# Industrial plug, 16 A, 400 V

**What it is**
A straight, rewirable industrial plug of the CEE type: three phases and earth, no neutral, 6 h position. It is sold without cable.

**Who needs it, and why**
- Electricians fit it to machines on building sites and in workshops. They wire it standing up, often outdoors.
- Their complaints are slow wiring and connections that work loose.

**Goals**
- Wiring takes a stripping knife and one 3 mm screwdriver. No ferrules, no torque to set, no retightening.
- Once closed, the housing opens only with a tool.

**Must fit (IEC 60309-2 socket)**
- Shroud: 49.5 mm outside, 42.8 mm inside, 37 mm deep
- Three 5 mm pins, 36 mm long, and one 7 mm earth pin, 37 mm long, on a 21.5 mm circle
- Key: 6 mm wide, 4.1 mm high, beside the earth pin
- Face for the socket's lid to drop behind: 84 mm behind the mouth, opposite the key, reaching 35 mm from the axis
- Cable: sheath 9 to 16 mm, fine-stranded cores 1 to 2.5 mm²

**Targets**
- Plugging in: up to 150 N over the four pins
- Cable pull: 80 N
- Pull on a connected core: 35 N at 1 mm², 50 N at 2.5 mm²
- Current density in the contacts: 2.5 A/mm² at most
- Between poles: clearance 5.5 mm, creepage 6.3 mm
- IP44 when wired and plugged in
- At most 160 mm long and 80 mm across
- At most 200 g

**Business**
- 200,000 a year
- Works cost: €3.00 at most, packed
- Processes and suppliers are open

# The design

## What the socket fixes and what the loads are

The socket settles the whole front end: shroud, key, pins and the lid's catch. Four load cases remain.

- Plugging in pushes each pin rearward with 150 / 4 = 37.5 N.
- The cable pulls rearward with 80 N.
- A 2.5 mm² core must hold 50 N in its terminal.
- Each pole carries 16 A, so the brass needs at least 16 / 2.5 = 6.4 mm² everywhere.

The mass limit rules out metal housings. The shroud alone is about 15 cm³, so aluminium would add some 23 g there. The remaining housing would take a 171 g plug past 200 g. Both housings are therefore flame-retardant PA6, which also leaves no outer metal to earth.

## Clamping a stranded core without a screw

A screw terminal is cheap, but it has no travel in reserve. An M3.5 screw 10 mm long stretches only about 0.007 mm under 1 kN (1000 × 10 / (6.8 × 205,000)). Strands that settle by a hundredth of a millimetre let it go slack. A push-in leaf spring has travel, but it wants ferrules on fine strands, and the brief excludes them.

I choose a cage spring, one strip of stainless 301, 0.76 × 9.5 mm. One leg bears on the outer flat of the pin's tail. The other leg has a window round the tail and pulls the core outward against the tail's inner flat. The spring gives only force and the brass carries the current. I estimate 42 N on a 2.5 mm² core, still to be tested. A groove 0.3 mm deep in the brass kinks the core, so that the hold does not rest on friction alone.

A moulded slide opens the spring. A 3 mm screwdriver in its eye levers on the cover's rim and draws it 7.8 mm rearward. Its cam then presses the spring's knee down by 1.9 to 2.1 mm, depending on the slide's play. The window lies further from the loop than the knee does, 16.6 against 13.2 mm, so it opens by 2.4 to 2.6 mm. A fine-stranded 2.5 mm² core is about 2.05 mm across. The cam comes to rest on the knee, which leaves both hands free for the cable.

## Four pins in a 21.5 mm circle

Neighbouring pins stand 15.2 mm apart. Each has a 2 mm thick shoulder trapped between the front housing's floor and the contact carrier. The shoulders are 8 mm across on the phases and 9 mm on earth, which leaves 15.2 − 4 − 4.5 = 6.7 mm between them. An earth shoulder of 9.5 mm would leave 6.45 mm, but only 6.25 mm once two pins lean together by their 0.1 mm of play, and so miss the creepage by 0.05 mm.

Behind the shoulders each terminal has its own chamber. A cross of barriers, 1.7 mm thick at its foot, separates the chambers and runs on through the cover. Carrier and cover are glass-filled PA6, held by two 2.9 mm tapping screws. The screws engage 8 mm in blind bosses. The bosses are 6.2 and 7 mm across, so the carrier fits one way only.

The tail's smallest section that carries current is at the groove: 9.6 mm², or 1.7 A/mm².

## Closing the housing so that only a tool opens it

Two long screws would close the housing, but they can be dropped on site, and a flat gasket between them is squeezed unevenly. I use a 53 mm thread between the housings instead. It has two starts and a lead of 4 mm, so the 6.4 mm of engaged thread takes 1.6 turns; a single start of the same pitch would take 3.2. One start is broader, so the thread begins one way only and the hook ends up opposite the key.

An O-ring 52 × 2 seals radially between a 53.2 mm groove and a 56.4 mm bore. Its squeeze is 0.4 mm, or 20%, and stays the same over the last sixth of a turn.

The latch is a pawl moulded into the rear housing, so it adds no piece. In the last part of the turn it rides over a tooth on the front housing and drops 1.6 mm behind it. A nose stops further closing. Unscrewing loads the pawl end-on. A hood covers it, and the only access is a notch 3.5 mm wide for the screwdriver. The 80 mm limit leaves little beyond the lid's hook, so the latch stays within the hook's 35 mm radius.

A slide left open is pushed home by a shoulder inside the rear housing as that is screwed on.

## Holding and sealing cables from 9 to 16 mm

One rubber grommet could try to do both jobs. In a 29.6 mm bore, a grommet that passes a 16 mm cable must be squeezed to about 78% of its length before it even touches a 9 mm one. It would still need a clamp against the 80 N pull. With a gland as long as this one, a 20 mm saddle behind it makes 165 mm, which is too long.

So I separate the jobs under one nut. A PA6 crown with 18 fingers is bent inward by a cone in the nut, and its claws bite the sheath. The claws stand 15.6 mm apart when free and close to about 6 mm. Six splines in the tail keep the nut from twisting the cable. A TPE lip with a 7 mm bore stretches over the sheath. Its foot is squeezed from 2.5 to 2 mm between crown and tail.

## Processes that suit 200,000 plugs and €3.00

- **Housings, nut, crown, carrier, cover, slides:** injection moulded. The front housing needs two side jaws for key, O-ring groove and thread. Its shroud's bore has about 0.5° of draft a side; 1.1° would eject more easily, but would open the mouth to 44.2 mm, 1.4 mm over the socket's size. The rear housing's bore narrows rearward as far as the seal's ledge, so that its core can unscrew.
- **Pins:** the cost target decides here. A phase pin turned from 8 mm bar uses 3,360 mm³ to leave about 1,200 mm³, so nearly two thirds of the brass becomes chips. The pins are cold headed from C260 wire instead, and only the tail is milled. They are nickel plated.
- **Springs:** 800,000 a year pay for stamping and forming from strip. The bends have an inside radius of 3.05 mm, four thicknesses.
- **Seal:** moulded in TPE.
- **Bought:** the two screws and the O-ring.

All four poles use the same design of spring and slide.

## Order of assembly

1. Push the pins through the front housing's floor from behind and lower the carrier over their tails.
2. Lay each spring in its slide, drawn back so that the window is open for the tail's point. Push the pair into its chamber and the slide home.
3. Fit the cover and drive both screws.
4. Roll the O-ring into its groove and screw on the rear housing, 14° short of the latch. The electrician can then open it by hand the first time.
5. Drop in seal and crown, and start the nut.

## Check against the brief

Three changes named below hang on a check or a test and aren't in the model: still less draft in the shroud, a deeper cam and spring waist, and a groove deeper than 0.3 mm or a spring strip thicker than 0.76 mm.

| Target | Verdict |
|---|---|
| Socket interface | Met: pins 5 × 36 and 7 × 37 mm on a 21.5 mm circle, key 6 × 4.1 mm, lid's catch 84 mm behind the mouth and 35 mm from the axis, shroud 49.5 mm outside and 37 mm deep; the shroud's bore is 42.8 mm at the floor, but draft opens it to 43.4 mm at the mouth, so the fit in the socket is to be tested. IEC 60309-2 sets how far the mouth may exceed 42.8 mm, and the draft must be checked against it before release. If 43.4 mm is too much, the bore needs still less draft, which makes it harder to eject |
| Knife and 3 mm screwdriver only | Met at the terminals: the slide's eye is 3.3 mm wide, and the spring needs no ferrule or set torque. Whether the nut, tightened once by hand, goes on holding and sealing the cable is to be tested |
| Opens only with a tool | Not yet shown: once latched, the pawl can be lifted only through the 3.5 mm notch, but its holding torque is to be tested |
| Sheath 9 to 16 mm | Met: the nut passes 18.5 mm, the claws close to about 6 mm |
| Cores 1 to 2.5 mm² | Met for the usual 2.5 mm² core of about 2.05 mm, as the window opens 2.4 mm or more. IEC 60228 lets a flexible one reach 2.4 mm, which leaves no margin and is to be tested; if it jams, the slide's cam and the spring's waist must be made deeper |
| Plugging in, 150 N | To be tested; each screw sees 75 N |
| Cable pull, 80 N | To be tested |
| Core pull, 35 and 50 N | To be tested; estimates are 42 and 53 N |
| 2.5 A/mm² | Met: 1.7 at the groove |
| Clearance 5.5, creepage 6.3 mm | Between shoulders 6.7 mm, or 15.2 − 4 − 4.5 − 0.2 = 6.5 mm if two pins lean together by their 0.1 mm of play: clearance and creepage met there; paths round the barriers are to be measured |
| IP44 | To be tested |
| 160 × 80 mm | Met: 145 × 70 mm |
| 200 g | Met: 171 g |
| €3.00 | Not costed: pieces, assembly and packing must be priced before release; headed pins, shared terminal parts and the moulded latch serve it |

Trade-offs I accept:

- Opening a slide takes an estimated 50 N at the screwdriver's tip, which is firm.
- The core pull has little margin. At 42 N of clamping, friction alone would need a coefficient of 50 / (2 × 42) = 0.6, which can't be counted on, so the pull rests on the groove's bite, the more so if the strands spread flat. A lost earth core can leave a machine live, so the plug can't be released before the core pull is proven. If the test falls short, the groove must be cut deeper, or the spring's strip made thicker if the core doesn't even reach the floor of the present groove; the brass there has 9.6 − 6.4 = 3.2 mm² to spare, but a sharper kink may nick fine strands.
- For cables over 13 mm the seal's lip must be cut back to its step, so the gland has to come apart.
- On cables over 15.6 mm the claws already touch the sheath with the nut slack, and drag a little as the housing is turned.
- The latch has 1.1 mm of backlash, which can be felt as about 2° of play.

design.py (build123d, millimetres) builds the pieces and their assembly, and ends with product, the parts list, where each made piece names the folder of its shop programs. Its other words: bodies: what moves as one, the first standing still; joints: a tree, each at 0 in the pose drawn; after: joints that move first; holds_by: the pair that keeps a setting, or hand, or load; flexible: thin and springy; stops: copies that meet at the end of a range; followers: pushed along until they touch; order: each copy with the way it comes from, and how far; show: about six seconds of the product at work; stands: false if it is held, hung or bolted down; comes_out: pulls right out; bends: pressed aside as the other moves; limbs: a latch, tab or flap that bends as part of its piece; yearly: how many are made in a year; spec: the ratings, loads, sizes and flows of such a product; tools: tool points with their payload.

FILE: design.py
"""Industrial plug, IEC 60309-2, 16 A, 400 V, 3P+E, 6 h, IP44, with screwless terminals."""
from math import radians, sqrt, tan

from build123d import *


# X is the plug's axis, pins forward; x = 0 is the floor of the shroud.
draft = 0.5
play = 0.1  # a side

# Mating face: IEC 60309-2, 16 A, 3P+E, earth at 6 h
shroud_d, shroud_bore, shroud_l = 49.5, 42.8, 37
key_w, key_h = 6, 4.1
poles, pin_circle = 4, 21.5
phase_d, phase_l = 5, 36
earth_d, earth_l = 7, 37
tip_r = 1.5

# Front housing
band_l, key_l, waist_d, mouth_d = 8.5, 10.5, 48.5, 43.4
flange_d, flange_x, seam_x = 60.5, -0.5, -3
lug_w, lug_r = 14, 35
nib_w, nib_x, nib_r = 8, 3, 32
nib_core, key_core = (2.8, 4.8), (7, 2.6)
key_x = shroud_l - key_l / 2 - play
spigot_d, spigot_bore, spigot_x = 53, 47.4, -13.8
spigot_pitch, spigot_starts = 2, 2  # one start is broader, so that it begins one way only
spigot_lead = spigot_pitch * spigot_starts
screw_circle, screw_angle, pilot_d, pilot_l = 34, 45, 2.3, 9
boss_d = (6.2, 7)  # unequal, so that the carrier fits one way only
ring_bore, ring_cord = 52, 2
groove_d, groove_x, groove_l, ring_seat_d = 53.2, -3.8, 2.5, 56.4  # 2% stretch, 20% squeeze
thread_x = groove_x - groove_l - 0.8

# Rear housing, sized as latched
collar_d, collar_x = 61, -13.2
collar_face = seam_x - 0.3  # the open seam takes the scatter of the thread's start
collar_foot = -17
rib_r, rib_h, rib_x = 1.4, 0.8, -10
body_d, body_x, wall = 51, -35.5, 2.3
neck_d, neck_flats, neck_x, run_out = 42, 38, -46, 4
bead_d, bead_x, bead_l = 45.5, -61.5, 3.5
hook_w, hook_r, hook_x, hook_tip, hook_foot = 4, 35, -47, 2, -32
gland_d, gland_pitch, gland_x = 35, 2, -84
gland_bore, ledge_bore, ledge_x, ledge_t = 29.6, 21, -69, 2
closing_x, closing_r = -40.5, (21.3, 19.2)  # a shoulder that pushes open slides shut
unlatched = 14  # degrees short of the latch, as the plug is delivered

# Housing latch: the lug's tooth ends up between the stud's nose and the tip of a pawl
stud_d, stud_x, stud_r, nose_y = 7.4, -9.4, 34.4, -1.5
tooth_w, tooth_h, backlash = 3.3, (1.15, 1.9), 1.1
hood_r, hood_x, hood_y, shield_x, blade_y, blade_w = 33.7, -6.2, 17.5, -3.8, 5.3, 3.5
guard_x, guard_y, pocket_x, pocket_r = -11.7, 19.5, -9.7, 29.6
pawl_root, pawl_t, pawl_angle, pawl_swing = 16.8, (1.8, 2.2), 18, 8.5
tooth_r = collar_d / 2 + 3 * play
pawl_tip = nose_y + tooth_w + backlash
pawl_r = (pocket_r + 1, hood_r - 3 * play)
guard_face = hood_x - 3 * play
pawl_back = guard_face - pawl_t[1]

# Gland nut, from its mouth
nut_x, nut_l = -70.5, 37
rim_d, rim_l, nut_d, nut_flat = 42, 2.5, 41, 19.1
dome_x, cap_x, cap_d = -25.5, -33, 27.5
panel_d, panel_x, panel_angle, panel_ribs, panel_depth = 40.2, -22, 52, 20, 0.3
nut_turn = 18
cable_d, cone_angle, cone_x, nut_thread_x, nut_thread_l = 18.5, 44, -34, -3, 19.5

# Clamping crown and seal, from the crown's front face
fingers, finger_t, finger_gap = 18, 1.5, (1.1, 2)
crown_bore, crown_ring, crown_l, claw_l, claw_r = 26, 7.5, 28.5, 1.8, 7.8
splines, spline_w, spline_l, spline_r = 6, 2, 4.5, 14
seal_bore, seal_step, lip_root, lip_t = 7, 12, 22.4, 0.9
foot_r, foot_t, foot_squeeze = 13.7, 2.5, 0.5  # 20% squeeze
crown_d = gland_bore - 3 * play
notch_l = spline_l + 0.5
crown_inside = [(0, crown_bore / 2), (claw_l - crown_l, crown_bore / 2 - 0.25), (-crown_l - 0.6, claw_r)]
step_x, lip_x = (lip_root - seal_step) / 2, (lip_root - seal_bore) / 2 + 1
seal_inside = [(0, lip_root / 2), (step_x, seal_step / 2), (step_x + 1, seal_step / 2), (lip_x, seal_bore / 2)]
crown_x = ledge_x - foot_t + foot_squeeze  # it only seats so far once the nut is tightened

# Terminal: Y points outward from the pin's axis, on which the spring's flat lies
shoulder_l, phase_shoulder, earth_shoulder = 2, 8, 9
tail_d, tail_t, tail_x, point_d, point_l = 6, 2, -30.8, 3, 1.1
core_x, bite_x, bite_w, bite_h = -20, -26.2, 1.6, 0.3
strip_t, strip_w, bend_r = 0.76, 9.5, 3.05
loop_x, preload_angle = -10.5, 6.5
back_l, back_angle, ramp_l, ramp_angle = 4, 18, 5.2, 20
window_w, window_l, window_r = 6.3, 6.8, 0.4
bar_l, bar_w, bar_r = 3, 3.4, 0.8
tongue_w, tongue_x, tongue_l = 5.7, -28.6, 3.1
slide_w, slide_t, cam_l, stroke = 11.3, 1.4, 2.6, 7.8
head_w, head_t, head_x = 5.8, 3, closing_x + 3 * play
eye_w, eye_l, eye_angle = 3.3, 1.7, 55
shoulder_x = seam_x - shoulder_l
window_y = -tail_t  # the window's edge presses on the tail
loop_y = strip_t + bend_r
mid_r = bend_r + strip_t / 2
waist = Vector(loop_x, loop_y) + Vector(-back_l, 2 * mid_r).rotate(Axis.Z, back_angle)
knee = waist + Vector(-ramp_l, -2 * mid_r).rotate(Axis.Z, -ramp_angle)
slide_y = knee.Y + bend_r + strip_t + play + slide_t

# Contact carrier and cover
carrier_d, carrier_wall, barrier_t, barrier_l, barrier_key = 45.8, 1.5, 1.7, 23, 2
cover_d, cover_x, cover_t, well_d, well_bore = 45.2, -28.8, 3, 9.6, 6.6
entry_w, sleeve_bore, sleeve_w, sleeve_l, earth_sleeve_l, lead_in = 2.6, 4.2, 6.2, 3.5, 5.5, 0.7
chamber_x = shoulder_x - carrier_wall
chamber_w = strip_w + 4 * play
cover_back = cover_x - cover_t
entry_r = pin_circle / 2 - tail_t - entry_w / 2
screw_x = spigot_x - carrier_wall


def across(x):
    """The plane square to the axis at x."""
    return Plane.YZ.offset(x)


def outline(*corners):
    """A face through the corners (x, y) or (x, y, radius)."""
    with BuildSketch(mode=Mode.PRIVATE) as sketch:
        with BuildLine():
            Polyline(*[c[:2] for c in corners], close=True)
        make_face()
        for x, y, radius in (c for c in corners if len(c) == 3):
            fillet(sketch.vertices().sort_by_distance((x, y, 0))[0], radius)
    return sketch.face()


def arch(inner_r, outer_r, from_y, to_y):
    """The part of a ring below the axis that lies between two upright cuts."""
    with BuildSketch(mode=Mode.PRIVATE) as sketch:
        with Locations((from_y, 0)):
            Rectangle(to_y - from_y, 2 * outer_r, align=(Align.MIN, Align.MAX))
        Circle(outer_r, mode=Mode.INTERSECT)
        Circle(inner_r, mode=Mode.SUBTRACT)
    return sketch.face()


def make_front_housing():
    band_x, land_r = shroud_l - band_l, ring_seat_d / 2 - 2 * play
    with BuildPart() as part:
        # Floor, shroud, flange, O-ring groove and threaded spigot
        revolve(outline(
            (seam_x, 0), (0, 0), (0, shroud_bore / 2, 0.6), (shroud_l, mouth_d / 2, 0.6),
            (shroud_l, shroud_d / 2, 1), (band_x, shroud_d / 2), (band_x - 0.5, waist_d / 2),
            (flange_x, waist_d / 2, 1), (flange_x - 0.3, flange_d / 2, 1.2), (seam_x, flange_d / 2),
            (seam_x, land_r), (groove_x + play, land_r), (groove_x, groove_d / 2, 0.3),
            (groove_x - groove_l, groove_d / 2, 0.3), (groove_x - groove_l - play, land_r),
            (thread_x, land_r, 0.3), (thread_x - play, spigot_d / 2), (spigot_x, spigot_d / 2, 0.2),
            (spigot_x, spigot_bore / 2 + 0.2), (seam_x, spigot_bore / 2, 0.8)), Axis.X)
        # Key
        with BuildSketch(Plane.XY.offset(-shroud_d / 2 + 1.5)):
            with Locations((key_x, 0)):
                RectangleRounded(key_l, key_w, 0.8)
        extrude(amount=-key_h - 1.5)
        fillet(part.edges(Select.LAST).group_by(Axis.Z)[0], 0.7)
        # Lug on the flange, with its rounded nib
        with BuildSketch(across(seam_x)):
            Rectangle(lug_w, lug_r + 1, align=(Align.CENTER, Align.MAX))
            Circle(waist_d / 2, mode=Mode.SUBTRACT)
        extrude(amount=flange_x - seam_x - 0.3)
        with BuildSketch(Plane.XY.offset(-lug_r - 1)):
            side = [(flange_x - 1.5, lug_w / 2 - 0.2), (flange_x - 0.4, lug_w / 2 - 0.2),
                    (flange_x + 0.3, nib_w / 2 + 0.8, 2.5), (nib_x, nib_w / 2 - 0.5, 2)]
            add(outline(*side, *[(x, -y, *radius) for x, y, *radius in reversed(side)]))
        extrude(amount=lug_r - waist_d / 2 + 2.5)
        revolve(outline((seam_x - 1, lug_r), (0, lug_r, 4), (nib_x + 0.5, nib_r), (nib_x + 0.5, lug_r + 8),
                        (seam_x - 1, lug_r + 8)), Axis.X, mode=Mode.SUBTRACT)
        # Nib and key are cored from below
        with BuildSketch(Plane.XY.offset(-lug_r)):
            with Locations(((nib_x + seam_x) / 2, 0)):
                RectangleRounded(*nib_core, 0.8)
            with Locations((key_x, 0)):
                RectangleRounded(*key_core, 0.8)
        extrude(amount=lug_r - waist_d / 2 + 0.5, taper=1, mode=Mode.SUBTRACT)
        # Hood over the pawl, and beside the lug a sloping shield before it
        with BuildSketch(across(seam_x)):
            add(arch(hood_r, lug_r, nose_y, blade_y))
        extrude(amount=hood_x - seam_x, taper=1)
        with BuildPart():
            revolve(outline((flange_x - 0.5, flange_d / 2 - 1), (seam_x, lug_r), (hood_x, lug_r - play),
                            (hood_x, hood_r), (shield_x, hood_r), (shield_x, tooth_r), (seam_x, tooth_r),
                            (seam_x, flange_d / 2 - 1)), Axis.X)
            with BuildSketch(across(hood_x)):
                add(arch(land_r, lug_r + 1, blade_y, hood_y))
            extrude(amount=-hood_x, mode=Mode.INTERSECT)
            # Flat inside, where the jaw that forms the O-ring groove passes
            with BuildSketch(across(seam_x)):
                Rectangle(flange_d, ring_seat_d + 2 * play)
            extrude(amount=hood_x, mode=Mode.SUBTRACT)
        # Latch tooth: one flank stops the nose, the other the pawl
        with BuildSketch(Plane.XY.offset(-stud_r)):
            flank_y = nose_y + tooth_w
            Polygon((seam_x, nose_y), (seam_x, flank_y), (seam_x - tooth_h[1], flank_y),
                    (seam_x - tooth_h[0], nose_y), align=None)
        extrude(amount=stud_r - tooth_r)
        # The only way to the pawl: a notch in which a 3 mm blade is turned
        with BuildSketch(across(seam_x + 0.5)):
            add(arch(pawl_r[0], lug_r + 1, blade_y - blade_w / 2, blade_y + blade_w / 2))
        extrude(amount=hood_x, mode=Mode.SUBTRACT)
        # Screw bosses
        with BuildSketch(across(seam_x)):
            for place, d in zip(PolarLocations(screw_circle / 2, 2, screw_angle).local_locations, boss_d):
                with Locations(place):
                    Circle(d / 2)
        extrude(amount=spigot_x - seam_x, taper=draft)
        with BuildSketch(across(spigot_x)):
            with PolarLocations(screw_circle / 2, 2, screw_angle):
                Circle(pilot_d / 2)
        extrude(amount=pilot_l, mode=Mode.SUBTRACT)
        # Pin holes, earth beside the key
        with BuildSketch(across(0)):
            with PolarLocations(pin_circle / 2, poles):
                Circle(phase_d / 2 + play)
            with Locations((0, -pin_circle / 2)):
                Circle(earth_d / 2 + play)
        extrude(amount=seam_x, mode=Mode.SUBTRACT)
    return part.part


def rear_bore():
    """Half section of the rear housing's room, from the collar to the seal's ledge."""
    seat_x, end_x = thread_x - 3 * play, spigot_x - 3 * play
    return outline(
        (collar_face, 0), (collar_face, ring_seat_d / 2 + 0.6), (collar_face - 1, ring_seat_d / 2),
        (seat_x, ring_seat_d / 2), (seat_x, spigot_d / 2),
        (end_x, spigot_d / 2), (end_x, body_d / 2 - wall + 0.2, 0.8),
        (body_x - 0.5, body_d / 2 - wall, 4), (closing_x, closing_r[0], 0.4), (closing_x, closing_r[1], 0.3),
        (neck_x - 2.5, neck_flats / 2 - 1.9, 4),
        (bead_x - 1, neck_flats / 2 - 2.1, 1), (bead_x - 2.5, gland_bore / 2 + 0.2, 2),
        (ledge_x + ledge_t, gland_bore / 2, 0.8), (ledge_x + ledge_t, ledge_bore / 2 + 0.2, 0.6),
        (ledge_x, ledge_bore / 2), (ledge_x, 0))


def make_rear_housing():
    bead_end = bead_x - bead_l
    with BuildPart() as part:
        # Collar, body, cone, bead and threaded tail
        revolve(outline(
            (collar_face, 0), (collar_face, collar_d / 2, 0.4), (collar_x, collar_d / 2, 1.2),
            (collar_foot, body_d / 2, 0.8), (body_x, body_d / 2, 6), (neck_x, neck_d / 2 + play),
            (neck_x - run_out, neck_flats / 2 - 0.5), (bead_x + run_out / 2, neck_flats / 2 - 0.5),
            (bead_x, neck_d / 2 + play), (bead_x, bead_d / 2, 1.6), (bead_end, bead_d / 2, 1.6),
            (bead_end, gland_d / 2), (gland_x, gland_d / 2, 0.6), (gland_x, 0)), Axis.X)
        # Hexagonal neck with round corners; the side flats lean 1 degree for draft
        flat, corner = neck_flats / 2, neck_flats / sqrt(3)
        ridge = flat + corner / 2 * tan(radians(1))
        with BuildSketch(across(neck_x)):
            Polygon((ridge, 0), (flat, corner / 2), (0, corner), (-flat, corner / 2), (-ridge, 0),
                    (-flat, -corner / 2), (0, -corner), (flat, -corner / 2), align=None)
            Circle(neck_d / 2, mode=Mode.INTERSECT)
        extrude(amount=bead_x - neck_x)
        # Grip ribs on the collar, a quarter turn apart; the pawl's guard stands for the fourth
        with Locations(across(rib_x)), PolarLocations(collar_d / 2 + rib_h - rib_r, 3, 45, 270):
            Cylinder(rib_r, collar_face - rib_x - 0.5, align=(Align.CENTER, Align.CENTER, Align.MIN))
            Cone(0.4, rib_r, 1.5, align=(Align.CENTER, Align.CENTER, Align.MAX))
        # Hook for the socket's lid, opposite the key
        with BuildPart() as hook:
            with BuildSketch(Plane.XZ):
                with BuildLine():
                    tip, foot = (hook_x + hook_tip, hook_r), (hook_foot, body_d / 2 - 0.5)
                    Polyline(tip, (hook_x, hook_r), (hook_x, flat), (hook_foot, flat), foot)
                    RadiusArc(foot, tip, 14)
                make_face()
            extrude(amount=hook_w, both=True)
            with BuildSketch(across(hook_x)):
                with Locations((0, flat)):
                    Trapezoid(hook_w + 0.4, hook_r, 89, align=(Align.CENTER, Align.MIN))
            extrude(amount=hook_foot - hook_x, mode=Mode.INTERSECT)
            fillet(hook.edges().filter_by(GeomType.LINE, reverse=True), 0.6)
        # Cored stud, and its nose that stops the closing turn
        with BuildSketch(Plane.XY.offset(-ring_seat_d / 2)):
            with Locations((stud_x, nose_y - 1)):
                Circle(stud_d / 2)
        extrude(amount=ring_seat_d / 2 - stud_r, taper=6)
        fillet(part.edges().sort_by(Axis.Z)[0], 1)
        with BuildSketch(Plane.XY.offset(-ring_seat_d / 2)):
            with Locations((collar_face - play, nose_y + 0.05)):
                RectangleRounded(collar_face - stud_x, 2.8, 0.3, align=Align.MAX)
        extrude(amount=ring_seat_d / 2 - stud_r, taper=1)
        # Guard, whose pocket the lug and its hood shut
        with BuildPart():
            revolve(outline((guard_face, pocket_r), (guard_face - play, stud_r), (guard_x + 0.3, stud_r, 1),
                            (guard_x, pocket_r)), Axis.X)
            with BuildSketch(Plane.XY.offset(-body_d / 2 + wall * 2)):
                with Locations((0, nose_y - 1)):
                    Rectangle(-collar_x, guard_y - nose_y + 1, align=(Align.MAX, Align.MIN))
            extrude(amount=-lug_r / 2, taper=1, mode=Mode.INTERSECT)
        for x, y in ((pawl_back - play, pawl_tip - 1.5), (pocket_x, pawl_tip + 4)):
            with BuildSketch(across(x)):
                add(arch(pocket_r, lug_r, y, pawl_root))
            extrude(amount=-x, mode=Mode.SUBTRACT)
        with BuildSketch(Plane.XY.offset(-stud_r)):
            with Locations((stud_x, nose_y - 1)):
                Circle(stud_d / 2 - 2.2)
        extrude(amount=stud_r - collar_d / 2, taper=1, mode=Mode.SUBTRACT)
        # Pawl: unscrewing loads it end-on and holds it in; its heel meets the guard if pried too far
        with BuildPart():
            with BuildSketch(Plane.XY.offset(-lug_r)):
                add(outline((collar_face, pawl_tip), (guard_face - play, pawl_root), (pocket_x, pawl_root),
                            (pawl_back, pawl_root - 0.3, 0.7), (collar_face - pawl_t[0] - 0.6, pawl_tip + 2.5),
                            (guard_face, pawl_tip + 1), (guard_face, pawl_tip)))
            extrude(amount=lug_r / 2, both=True)
            with BuildSketch(across(pocket_x)):
                add(arch(*pawl_r, 0, guard_y))
            extrude(amount=-pocket_x, mode=Mode.INTERSECT)
        # Room for the terminals and cores
        revolve(rear_bore(), Axis.X, mode=Mode.SUBTRACT)
        # Recess for the seal's foot, and the crown's splined seat, which limits its squeeze
        with BuildSketch(across(ledge_x)):
            Circle(spline_r - play)
        extrude(amount=crown_x - ledge_x, mode=Mode.SUBTRACT)
        with BuildSketch(across(crown_x)):
            Circle(gland_bore / 2)
        extrude(amount=gland_x - crown_x, taper=-draft, mode=Mode.SUBTRACT)
        with BuildSketch(across(crown_x)):
            with PolarLocations(spline_r + 1, splines, 90):
                Rectangle(2, spline_w)
        extrude(amount=-spline_l)
    # In the piece's own frame the pawl lies level
    return Part([Rot(-pawl_angle, 0, 0) * part.solid()])


def nut_bore():
    """Half section of the nut's room: mouth, thread and the cone that closes the fingers."""
    cone_r = gland_d / 2 - 1.5
    cone_start = cone_x + (cone_r - cable_d / 2) / tan(radians(cone_angle))
    return outline(
        (0, 0), (0, rim_d / 2 - 2), (-1.5, rim_d / 2 - 2.2), (nut_thread_x, gland_d / 2),
        (-nut_thread_l, gland_d / 2), (cone_start, cone_r), (cone_x, cable_d / 2), (cone_x, 0))


def make_gland_nut():
    def ribbed(radius):
        """Section of one grip panel."""
        step = panel_angle / panel_ribs / 2
        ribs = [Vector(radius - k % 2 * panel_depth, 0).rotate(Axis.Z, k * step)
                for k in range(-panel_ribs, panel_ribs + 1)]
        return outline((0, 0), *[(p.X, p.Y) for p in ribs])

    thirds = [Rot(120 * k, 0, 0) for k in range(3)]
    with BuildPart() as part:
        # Rim, barrel, dome and cap
        revolve(outline(
            (0, 0), (0, rim_d / 2, 0.5), (-rim_l, rim_d / 2 - 0.05), (-rim_l - 0.5, nut_d / 2),
            (dome_x, nut_d / 2 - 1, 14), (cap_x, cap_d / 2 + 0.3, 1),
            (-nut_l, cap_d / 2, 2.8), (-nut_l, 0)), Axis.X)
        # Three spanner flats that run out toward the rim
        flat = outline((-rim_l - 0.5, rim_d / 2), (-rim_l - 5, nut_flat + 0.2, 4),
                       (-nut_l, nut_flat - 0.3), (-nut_l, rim_d / 2))
        for turn in thirds:
            extrude(turn * Rot(60, 0, 0) * flat, nut_d / 4, both=True, mode=Mode.SUBTRACT)
        # Three sunk panels of fine ribs between them
        recess = outline((-rim_l - 1.5, nut_flat), (-rim_l - 1.5, rim_d), (-nut_l, rim_d),
                         (-nut_l, nut_flat - 1))
        for turn in thirds:
            revolve(turn * Rot(0.5 - panel_angle / 2, 0, 0) * recess, Axis.X, panel_angle - 1,
                    mode=Mode.SUBTRACT)
            loft([turn * (across(-rim_l - 1.5) * ribbed(panel_d / 2)),
                  turn * (across(panel_x) * ribbed(panel_d / 2 - 0.3)),
                  turn * (across(panel_x - 1.5) * ribbed(panel_d / 2 - 1.2))], ruled=True)
        revolve(nut_bore(), Axis.X, mode=Mode.SUBTRACT)
        # Flared cable entry
        revolve(outline((cone_x, 0), (cone_x, cable_d / 2), (-nut_l, cable_d / 2 + 1.5), (-nut_l, 0)),
                Axis.X, mode=Mode.SUBTRACT)
        # Three notches in the mouth
        with BuildSketch(across(0)):
            with PolarLocations(rim_d / 2 - 2, 3, 90):
                Rectangle(1.6, 3)
        extrude(amount=-1.2, taper=2, mode=Mode.SUBTRACT)
    return part.part


def finger_slots():
    """The tapered gaps between the crown's fingers."""
    end_x = -crown_l - 2
    gap = outline((-crown_ring, -finger_gap[0] / 2), (-crown_ring, finger_gap[0] / 2),
                  (end_x, finger_gap[1] / 2), (end_x, -finger_gap[1] / 2))
    return [Rot(360 / fingers * k, 0, 0) * Solid.extrude(gap, (0, 0, crown_d)) for k in range(fingers)]


def make_clamping_crown():
    """A ring with 18 fingers, whose claws spring over a cable of 18 and close to 6 across"""
    finger_r = crown_bore / 2 + finger_t
    with BuildPart() as part:
        # Each claw has a lead-in for the cable, and lies right under the heel that the nut's cone presses
        revolve(outline(
            *crown_inside, (-crown_l - 2, cable_d / 2 + 0.3, 0.5), (-crown_l, finger_r - 0.2, 0.6),
            (-crown_ring, finger_r + 0.05), (-notch_l, crown_d / 2), (0, crown_d / 2 - 0.05)), Axis.X)
        for slot in finger_slots():
            add(slot, mode=Mode.SUBTRACT)
        # Ribs in line with the slots back the seal's foot
        with BuildSketch(across(-crown_ring)):
            with PolarLocations(lip_root / 2, fingers, 90):
                Rectangle(2, finger_gap[0] - play, align=(Align.MIN, Align.CENTER))
        extrude(amount=crown_ring, taper=draft)
        # Notches for the tail's splines keep the nut from twisting the cable
        with BuildSketch(across(0)):
            with PolarLocations(spline_r + 1 - 1.5 * play, splines, 90):
                Rectangle(2, spline_w + 4 * play)
        extrude(amount=-notch_l, taper=draft, mode=Mode.SUBTRACT)
    return part.part


def make_cable_seal():
    """A thin lip that stretches over the sheath, and is cut back to its step for cables over 13"""
    # Until the nut presses its foot on the ledge it stays with the cable, and the housing turns round it
    with BuildPart() as part:
        outside = [(x, r + lip_t) for x, r in reversed(seal_inside[1:])]
        revolve(outline(*seal_inside, *outside, (foot_t, lip_root / 2 - foot_t + lip_t),
                        (foot_t, foot_r - play), (0, foot_r)), Axis.X)
    return part.part


def pin(d, length, shoulder_d):
    """A contact pin to IEC 60309-2."""
    with BuildPart() as part:
        revolve(outline(
            (length, 0), (length, d / 2, tip_r), (seam_x, d / 2), (seam_x, shoulder_d / 2),
            (shoulder_x, shoulder_d / 2), (shoulder_x, tail_d / 2), (tail_x + point_l, tail_d / 2),
            (tail_x, point_d / 2), (tail_x, 0)), Axis.X)
        # The spring bears on the outer flat; the core lies on the inner one, up to its step
        with BuildSketch():
            with Locations((shoulder_x, 0)):
                Rectangle(-tail_x, tail_d, align=(Align.MAX, Align.MIN))
            with Locations((core_x, -tail_t)):
                Rectangle(-tail_x, tail_d, align=Align.MAX)
            # The window's edge kinks the core into a sharp-edged groove
            with Locations((bite_x, -tail_t)):
                Rectangle(bite_w, 2 * bite_h)
        extrude(amount=tail_d, both=True, mode=Mode.SUBTRACT)
    return part.part


def make_phase_pin():
    return pin(phase_d, phase_l, phase_shoulder)


def make_earth_pin():
    return pin(earth_d, earth_l, earth_shoulder)


def make_cage_spring():
    """Bearing leg, loop, back, ramp, knee and clamping leg with its window"""
    # Loop and both legs flex: 42 N on a 2.5 mm2 core; 1100 MPa fully open, in spring temper that bears 1350
    leg_y = strip_t / 2
    with BuildPart() as part:
        with BuildLine():
            loop = JernArc((loop_x, leg_y), (1, 0), mid_r, 180 + back_angle)
            back = PolarLine(loop @ 1, back_l, 180 + back_angle)
            foot = JernArc(back @ 1, back % 1, mid_r, -back_angle - ramp_angle)
            ramp = PolarLine(foot @ 1, ramp_l, 180 - ramp_angle)
            JernArc(ramp @ 1, ramp % 1, mid_r, 90 + ramp_angle)
        with BuildSketch(across(loop_x)):
            with Locations((leg_y, 0)):
                Rectangle(strip_t, strip_w)
        sweep()
        # Clamping leg, whose tapered end shutters the wire entry while the terminal is shut
        with BuildSketch(across(knee.X - bend_r)):
            side = [(knee.Y, strip_w / 2), (window_y, strip_w / 2), (window_y - bar_l, bar_w / 2, bar_r)]
            add(outline(*side, *[(y, -z, *radius) for y, z, *radius in reversed(side)]))
        extrude(amount=-strip_t)
        with BuildSketch(across(knee.X - mid_r)):
            with Locations((window_y + window_l / 2, 0)):
                RectangleRounded(window_l, window_w, window_r)
        extrude(amount=strip_t, both=True, mode=Mode.SUBTRACT)
        # Bearing leg, whose narrow end passes through the window
        with BuildSketch(Plane.XZ):
            with Locations((loop_x, 0)):
                Rectangle(loop_x - tongue_x, tongue_w, align=(Align.MAX, Align.CENTER))
                Rectangle(loop_x - tongue_x - tongue_l, strip_w, align=(Align.MAX, Align.CENTER))
        extrude(amount=-strip_t)
    return part.part


def make_terminal_slide():
    """Drawn rearward, its cam climbs the spring's ramp and rests on the knee, window open"""
    stop_x, cam_y = cover_x + stroke, waist.Y - bend_r + play
    back = Plane.XZ.offset(-slide_y)
    with BuildPart() as part:
        # Plate whose edges run in the carrier's grooves and end in two stop shoulders
        with BuildSketch(back):
            with Locations((chamber_x, 0)):
                Rectangle(chamber_x - stop_x, slide_w, align=(Align.MAX, Align.CENTER))
                Rectangle(chamber_x - head_x, head_w, align=(Align.MAX, Align.CENTER))
        extrude(amount=slide_t)
        # Cam and head, with the spring's recess between them
        with BuildSketch(back.offset(slide_t)):
            with Locations((waist.X, 0)):
                Rectangle(cam_l, strip_w)
        extrude(amount=slide_y - slide_t - cam_y, taper=3)
        fillet(part.edges().group_by(Axis.Y)[0].sort_by(SortBy.LENGTH)[-2:], 0.9)
        with BuildSketch(back.offset(slide_t)):
            with Locations(((cover_x + head_x) / 2, 0)):
                Rectangle(cover_x - head_x, head_w)
        extrude(amount=head_t - slide_t, taper=2)
        # Eye for a 3 mm screwdriver, bevelled so that the blade levers on the cover's rim for the whole stroke
        with BuildSketch():
            eye_x, run = cover_back - eye_l, head_t * tan(radians(eye_angle))
            Polygon((eye_x, slide_y - head_t), (cover_back, slide_y - head_t), (cover_back + run, slide_y),
                    (eye_x - play, slide_y), align=None)
        extrude(amount=eye_w / 2, both=True, mode=Mode.SUBTRACT)
    return part.part


def barrier_cross():
    """Section of the barriers; one arm is longer, so that the cover fits one way only."""
    with BuildSketch(mode=Mode.PRIVATE) as sketch:
        Rectangle(barrier_l, barrier_t, rotation=screw_angle)
        with PolarLocations(barrier_key / 2, 1, -screw_angle):
            Rectangle(barrier_l + barrier_key, barrier_t)
    return sketch.face()


def make_contact_carrier():
    """Four chambers round a cross of barriers, each with grooves for its slide"""
    apex, half, track_y = barrier_t / sqrt(2) - pin_circle / 2, chamber_w / 2, slide_y - slide_t / 2
    track_t, track_w = slide_t + 2 * play, slide_w + 2 * play
    with BuildPart() as part:
        # Floor, on a skirt as high as the pins' shoulders
        skirt_r = carrier_d / 2 - carrier_wall
        revolve(outline((shoulder_x, 0), (shoulder_x, skirt_r), (seam_x, skirt_r + play),
                        (seam_x, carrier_d / 2 - play), (chamber_x, carrier_d / 2), (chamber_x, 0)), Axis.X)
        with BuildSketch(across(chamber_x)):
            for angle in (0, 90):
                Rectangle(pin_circle + 2 * track_y, chamber_w + 2 * carrier_wall, rotation=angle)
            with PolarLocations(pin_circle / 2 + track_y, poles):
                RectangleRounded(track_t + 2 * carrier_wall, track_w + 2 * carrier_wall, carrier_wall + 0.7)
        extrude(amount=cover_x - chamber_x, taper=draft)
        with BuildSketch(across(chamber_x)):
            with PolarLocations(pin_circle / 2, poles):
                add(outline((apex, 0), (apex + half, -half), (track_y, -half), (track_y, half),
                            (apex + half, half)))
                with Locations((track_y, 0)):
                    Rectangle(track_t, track_w)
        extrude(amount=cover_x - chamber_x, taper=-draft, mode=Mode.SUBTRACT)
        with BuildSketch(across(chamber_x)):
            add(barrier_cross())
        extrude(amount=cover_back - sleeve_l - chamber_x, taper=draft)
        # D holes that keep the pins from turning, and holes that key it on the bosses
        with BuildSketch(across(shoulder_x)):
            with PolarLocations(pin_circle / 2, poles):
                Circle(tail_d / 2 + 1.5 * play)
                with Locations((1.5 * play, 0)):
                    Rectangle(tail_d, chamber_w, align=(Align.MIN, Align.CENTER), mode=Mode.SUBTRACT)
            for place, d in zip(PolarLocations(screw_circle / 2, 2, screw_angle).local_locations, boss_d):
                with Locations(place):
                    Circle(d / 2 + 1.5 * play)
        extrude(amount=-carrier_wall, mode=Mode.SUBTRACT)
    return part.part


def make_carrier_cover():
    """Shuts the chambers, covers and steadies the tails, leads the cores in and stops the slides"""
    with BuildPart() as part:
        with BuildSketch(across(cover_back)):
            Circle(cover_d / 2)
        extrude(amount=cover_t, taper=2)
        # Two wells that sink the screws
        with BuildSketch(across(cover_x)):
            with PolarLocations(screw_circle / 2, 2, screw_angle):
                Circle(well_d / 2)
        extrude(amount=spigot_x - cover_x, taper=1)
        with BuildSketch(across(cover_back)):
            with PolarLocations(screw_circle / 2, 2, screw_angle):
                Circle(well_bore / 2)
        extrude(amount=screw_x - cover_back, taper=1, mode=Mode.SUBTRACT)
        with BuildSketch(across(screw_x)):
            with PolarLocations(screw_circle / 2, 2, screw_angle):
                Circle(3.2 / 2)
        extrude(amount=carrier_wall, mode=Mode.SUBTRACT)
        # Openings for the barriers and slides, and blind pockets for the tails, all with a lead-in
        with BuildSketch(across(cover_x)) as openings:
            add(barrier_cross())
            with PolarLocations(pin_circle / 2 + slide_y - head_t / 2, poles):
                Rectangle(head_t + 3 * play, head_w + 3 * play)
        extrude(amount=-cover_t, mode=Mode.SUBTRACT)
        with BuildSketch(across(cover_x)) as pockets:
            with PolarLocations(pin_circle / 2, poles):
                Circle(tail_d / 2 + play)
                with Locations((play, 0)):
                    Rectangle(tail_d, chamber_w, align=(Align.MIN, Align.CENTER), mode=Mode.SUBTRACT)
        extrude(amount=tail_x - 2 * play - cover_x, mode=Mode.SUBTRACT)
        for face in (*openings.sketch.faces(), *pockets.sketch.faces()):
            extrude(Pos(-lead_in, 0, 0) * face, lead_in, taper=-30, mode=Mode.SUBTRACT)
        # Sleeves take the insulation and funnel cores up to 2.5 mm2 onto the tails; earth's stands higher
        funnel = [(cover_t, entry_w), (0, entry_w), (-1, sleeve_bore), (-earth_sleeve_l, sleeve_bore + play)]
        for k in range(poles):
            entry = Rot(360 / poles * k, 0, 0) * Pos(0, 0, -entry_r) * across(cover_back).location
            with BuildSketch(entry):
                RectangleRounded(sleeve_w, sleeve_w, 2.1)
            extrude(amount=-(sleeve_l if k else earth_sleeve_l), taper=draft)
            for height, width in funnel:
                with BuildSketch(Plane(entry).offset(height)):
                    RectangleRounded(width, width, (width - 2) / 2)
            loft(ruled=True, mode=Mode.SUBTRACT)
    return part.part


def make_carrier_screw():
    """Pan-head tapping screw 2.9 x 9.5"""
    with BuildPart() as part:
        revolve(Plane.XZ * outline((0, -9.5), (0.3, -9.5), (1.45, -7.2), (1.45, 0), (2.75, 0),
                                   (2.75, 1.4), (1.8, 2.4), (0, 2.4)), Axis.Z)
    return part.part


def make_housing_o_ring():
    """O-ring 52 x 2, greased, as stretched into its groove"""
    with BuildPart() as part:
        Torus((groove_d + ring_cord) / 2, ring_cord / 2)
    return part.part


centre = (0, 0, lug_r)
seam_gap = spigot_lead * unlatched / 360
front = Pos(centre)
rear = front * Pos(-seam_gap, 0, 0) * Rot(-unlatched, 0, 0)
rear_piece = rear * Rot(pawl_angle, 0, 0)
terminals = [front * Rot(360 / poles * k - 90, 0, 0) * Pos(0, pin_circle / 2, 0) for k in range(poles)]
screws = [front * Rot(screw_angle + a, 0, 0) * Pos(screw_x, screw_circle / 2, 0) * Rot(0, -90, 0) for a in (0, 180)]
ring_x = groove_x - groove_l / 2

if __name__ == "__main__":
    phase_pin, spring = make_phase_pin(), make_cage_spring()
    slide, screw = make_terminal_slide(), make_carrier_screw()
    assembly = Compound(children=[
        front * make_front_housing(),  # Front housing-1
        terminals[0] * make_earth_pin(),  # Earth pin-1
        *[place * phase_pin for place in terminals[1:]],  # Phase pin
        front * make_contact_carrier(),  # Contact carrier-1
        *[place * slide for place in terminals],  # Terminal slide
        *[place * spring for place in terminals],  # Cage spring
        front * make_carrier_cover(),  # Carrier cover-1
        *[place * screw for place in screws],  # Carrier screw
        front * Pos(ring_x, 0, 0) * Rot(0, 90, 0) * make_housing_o_ring(),  # Housing O-ring-1
        rear_piece * make_rear_housing(),  # Rear housing-1
        rear * Pos(crown_x, 0, 0) * make_clamping_crown(),  # Clamping crown-1
        rear * Pos(crown_x, 0, 0) * make_cable_seal(),  # Cable seal-1
        rear * Pos(nut_x, 0, 0) * Rot(unlatched + nut_turn, 0, 0) * make_gland_nut(),  # Gland nut-1
    ])

forward, behind = [1, 0, 0], [-1, 0, 0]
numbers = range(1, poles + 1)
pins = ["Earth pin-1", "Phase pin-1", "Phase pin-2", "Phase pin-3"]
nut_tight = (bead_x - bead_l - nut_x) / gland_pitch * 360
nut_off = (gland_x - nut_x - nut_thread_x) / gland_pitch * 360
housing_off = -9 * 360
pawl_l = pawl_root - pawl_tip
latch_root = rear_piece * Pos(guard_face - pawl_t[1] / 2, pawl_l / 2 - 0.5, -collar_d / 2 - 1)

product = {
    "name": "Industrial plug 16 A 400 V 3P+E IP44",
    "yearly": 200000,
    "pieces": {
        "Front housing": {"folder": "front_housing", "material": "PA6 V0", "finish": "#c0342b plastic",
                          "threads": [{"male": True, "d": spigot_d, "pitch": spigot_pitch, "starts": spigot_starts,
                                       "from": [thread_x, 0, 0], "to": [spigot_x, 0, 0]}]},
        "Rear housing": {"folder": "rear_housing", "material": "PA6 V0", "finish": "#c0342b plastic",
                         "threads": [{"male": False, "d": spigot_d, "pitch": spigot_pitch, "starts": spigot_starts,
                                      "from": [thread_x - 3 * play, 0, 0], "to": [spigot_x - 3 * play, 0, 0]},
                                     {"male": True, "d": gland_d, "pitch": gland_pitch,
                                      "from": [bead_x - bead_l, 0, 0], "to": [gland_x, 0, 0]}]},
        "Gland nut": {"folder": "gland_nut", "material": "PA6 V0", "finish": "#b4b4b6 plastic",
                      "threads": [{"male": False, "d": gland_d, "pitch": gland_pitch,
                                   "from": [nut_thread_x, 0, 0], "to": [-nut_thread_l, 0, 0]}]},
        "Clamping crown": {"folder": "clamping_crown", "material": "PA6", "finish": "white plastic", "flexible": True},
        "Cable seal": {"folder": "cable_seal", "material": "TPE", "finish": "dark grey rubber"},
        "Contact carrier": {"folder": "contact_carrier", "material": "PA6-GF30 V0", "finish": "black plastic"},
        "Carrier cover": {"folder": "carrier_cover", "material": "PA6-GF30 V0", "finish": "black plastic"},
        "Terminal slide": {"folder": "terminal_slide", "material": "PA6-GF30 V0", "finish": "grey plastic"},
        "Phase pin": {"folder": "phase_pin", "material": "brass C260", "finish": "nickel"},
        "Earth pin": {"folder": "earth_pin", "material": "brass C260", "finish": "nickel"},
        "Cage spring": {"folder": "cage_spring", "material": "stainless spring steel 301",
                        "finish": "stainless steel", "flexible": True},
        "Carrier screw": {"bought": "TAPPING 2.9x9.5"},
        "Housing O-ring": {"bought": f"ORING {ring_bore}x{ring_cord}"},
    },
    "bodies": {
        "front": ["Front housing-1"],
        "rear": ["Rear housing-1", "Clamping crown-1", "Cable seal-1"],
        "nut": ["Gland nut-1"],
        **{f"slide {n}": [f"Terminal slide-{n}"] for n in numbers},
    },
    "joints": [
        # Latched, the pawl holds on its tooth; short of that only the O-ring's friction does
        {"name": "housing", "type": "screw", "on": "front", "moves": "rear", "at": centre, "axis": forward,
         "pitch": spigot_lead, "range": [housing_off, unlatched], "comes_out": True,
         "holds_by": ["Rear housing-1", "Front housing-1"]},
        {"name": "gland", "type": "screw", "on": "rear", "moves": "nut", "at": centre, "axis": forward,
         "pitch": gland_pitch, "range": [nut_off, nut_tight], "comes_out": True,
         "holds_by": ["Clamping crown-1", "Gland nut-1"]},
        *[{"name": f"terminal {n}", "type": "slide", "on": "front", "moves": f"slide {n}",
           "at": (terminals[n - 1] * Pos(cover_x, slide_y, 0)).position, "axis": behind, "range": [0, stroke],
           "after": {"housing": housing_off},
           "holds_by": [f"Cage spring-{n}", f"Terminal slide-{n}"]} for n in numbers],
    ],
    "limbs": [{"name": "latch", "of": "Rear housing-1",
               "box": [[pawl_back, -pawl_l / 2 - 0.7, -lug_r], [seam_x, pawl_l / 2 - 0.5, -pocket_r - play]],
               "at": latch_root.position, "axis": latch_root.z_axis.direction, "range": [-pawl_swing, 0]}],
    # The tooth lifts the pawl only on closing; to open the plug a screwdriver must lift it
    "followers": [{"joint": "latch", "between": ["latch", "Front housing-1"], "toward": 1}],
    "stops": [
        {"joint": "housing", "at": unlatched, "between": ["Rear housing-1", "Front housing-1"]},
        # The nut reaches the bead only on a cable of 8 or none; a thicker one stops it sooner
        {"joint": "gland", "at": nut_tight, "between": ["Gland nut-1", "Rear housing-1"]},
        *[{"joint": f"terminal {n}", "at": at, "between": [f"Terminal slide-{n}", stop]}
          for n in numbers for at, stop in ((0, "Contact carrier-1"), (stroke, "Carrier cover-1"))],
    ],
    "bends": [["Clamping crown-1", "Gland nut-1"], *[[f"Cage spring-{n}", f"Terminal slide-{n}"] for n in numbers]],
    "order": [
        {"put": ["Front housing-1"]},
        {"put": pins, "from": behind, "travel": 55},
        {"put": ["Contact carrier-1"], "from": behind, "travel": 35},
        # Each slide goes in drawn back, so that it holds the window open for the tail's point
        *[step for n in numbers for step in (
            {"group": f"clamp {n}", "steps": [
                {"put": [f"Cage spring-{n}"]},
                {"put": [f"Terminal slide-{n}"], "from": terminals[n - 1].y_axis.direction, "travel": 10}]},
            {"put": [f"@clamp {n}"], "from": behind, "travel": 35})],
        {"put": ["Carrier cover-1"], "from": behind, "travel": 30},
        {"put": ["Carrier screw-1", "Carrier screw-2"], "from": behind, "travel": 35},
        {"put": ["Housing O-ring-1"], "from": behind, "travel": 35},  # rolled over the thread
        {"put": ["Rear housing-1"], "from": behind, "travel": 40},
        {"put": ["Cable seal-1"], "from": behind, "travel": 30},
        {"put": ["Clamping crown-1"], "from": behind, "travel": 20},
        {"put": ["Gland nut-1"], "from": behind, "travel": 40},
    ],
    "show": [
        {"move": {"housing": housing_off}, "seconds": 1.8},
        {"move": {f"terminal {n}": stroke for n in numbers}, "seconds": 0.7},
        {"move": {f"terminal {n}": 0 for n in numbers}, "seconds": 0.7},
        {"move": {"housing": 0}, "seconds": 1.8},
        {"move": {"housing": unlatched}, "seconds": 0.6},
        {"move": {"gland": 2 * 360}, "seconds": 1.2},
    ],
    "stands": False,
    "spec": {
        "mates": [["Front housing-1", "CEE 16 4 plug"]],
        # It is pulled from a live socket, with the socket's lid lifted off the hook
        "swap": {"pull": behind, "grip": "Rear housing-1", "live": True, "tools": False},
        "volts": 400, "amps": 16, "hz": 50, "ka": 10, "watts_lost": 1, "ip": "IP44",  # behind a fuse, plugged in
        "size": [145, 61, 69], "grams": 171,
        # Plugging in takes 150 N at most over four pins; the cable is pulled with 80 N
        "loads": [*[{"on": name, "newtons": 150 / poles, "way": behind} for name in pins],
                  {"on": "Clamping crown-1", "newtons": 80, "way": behind}],
    },
}
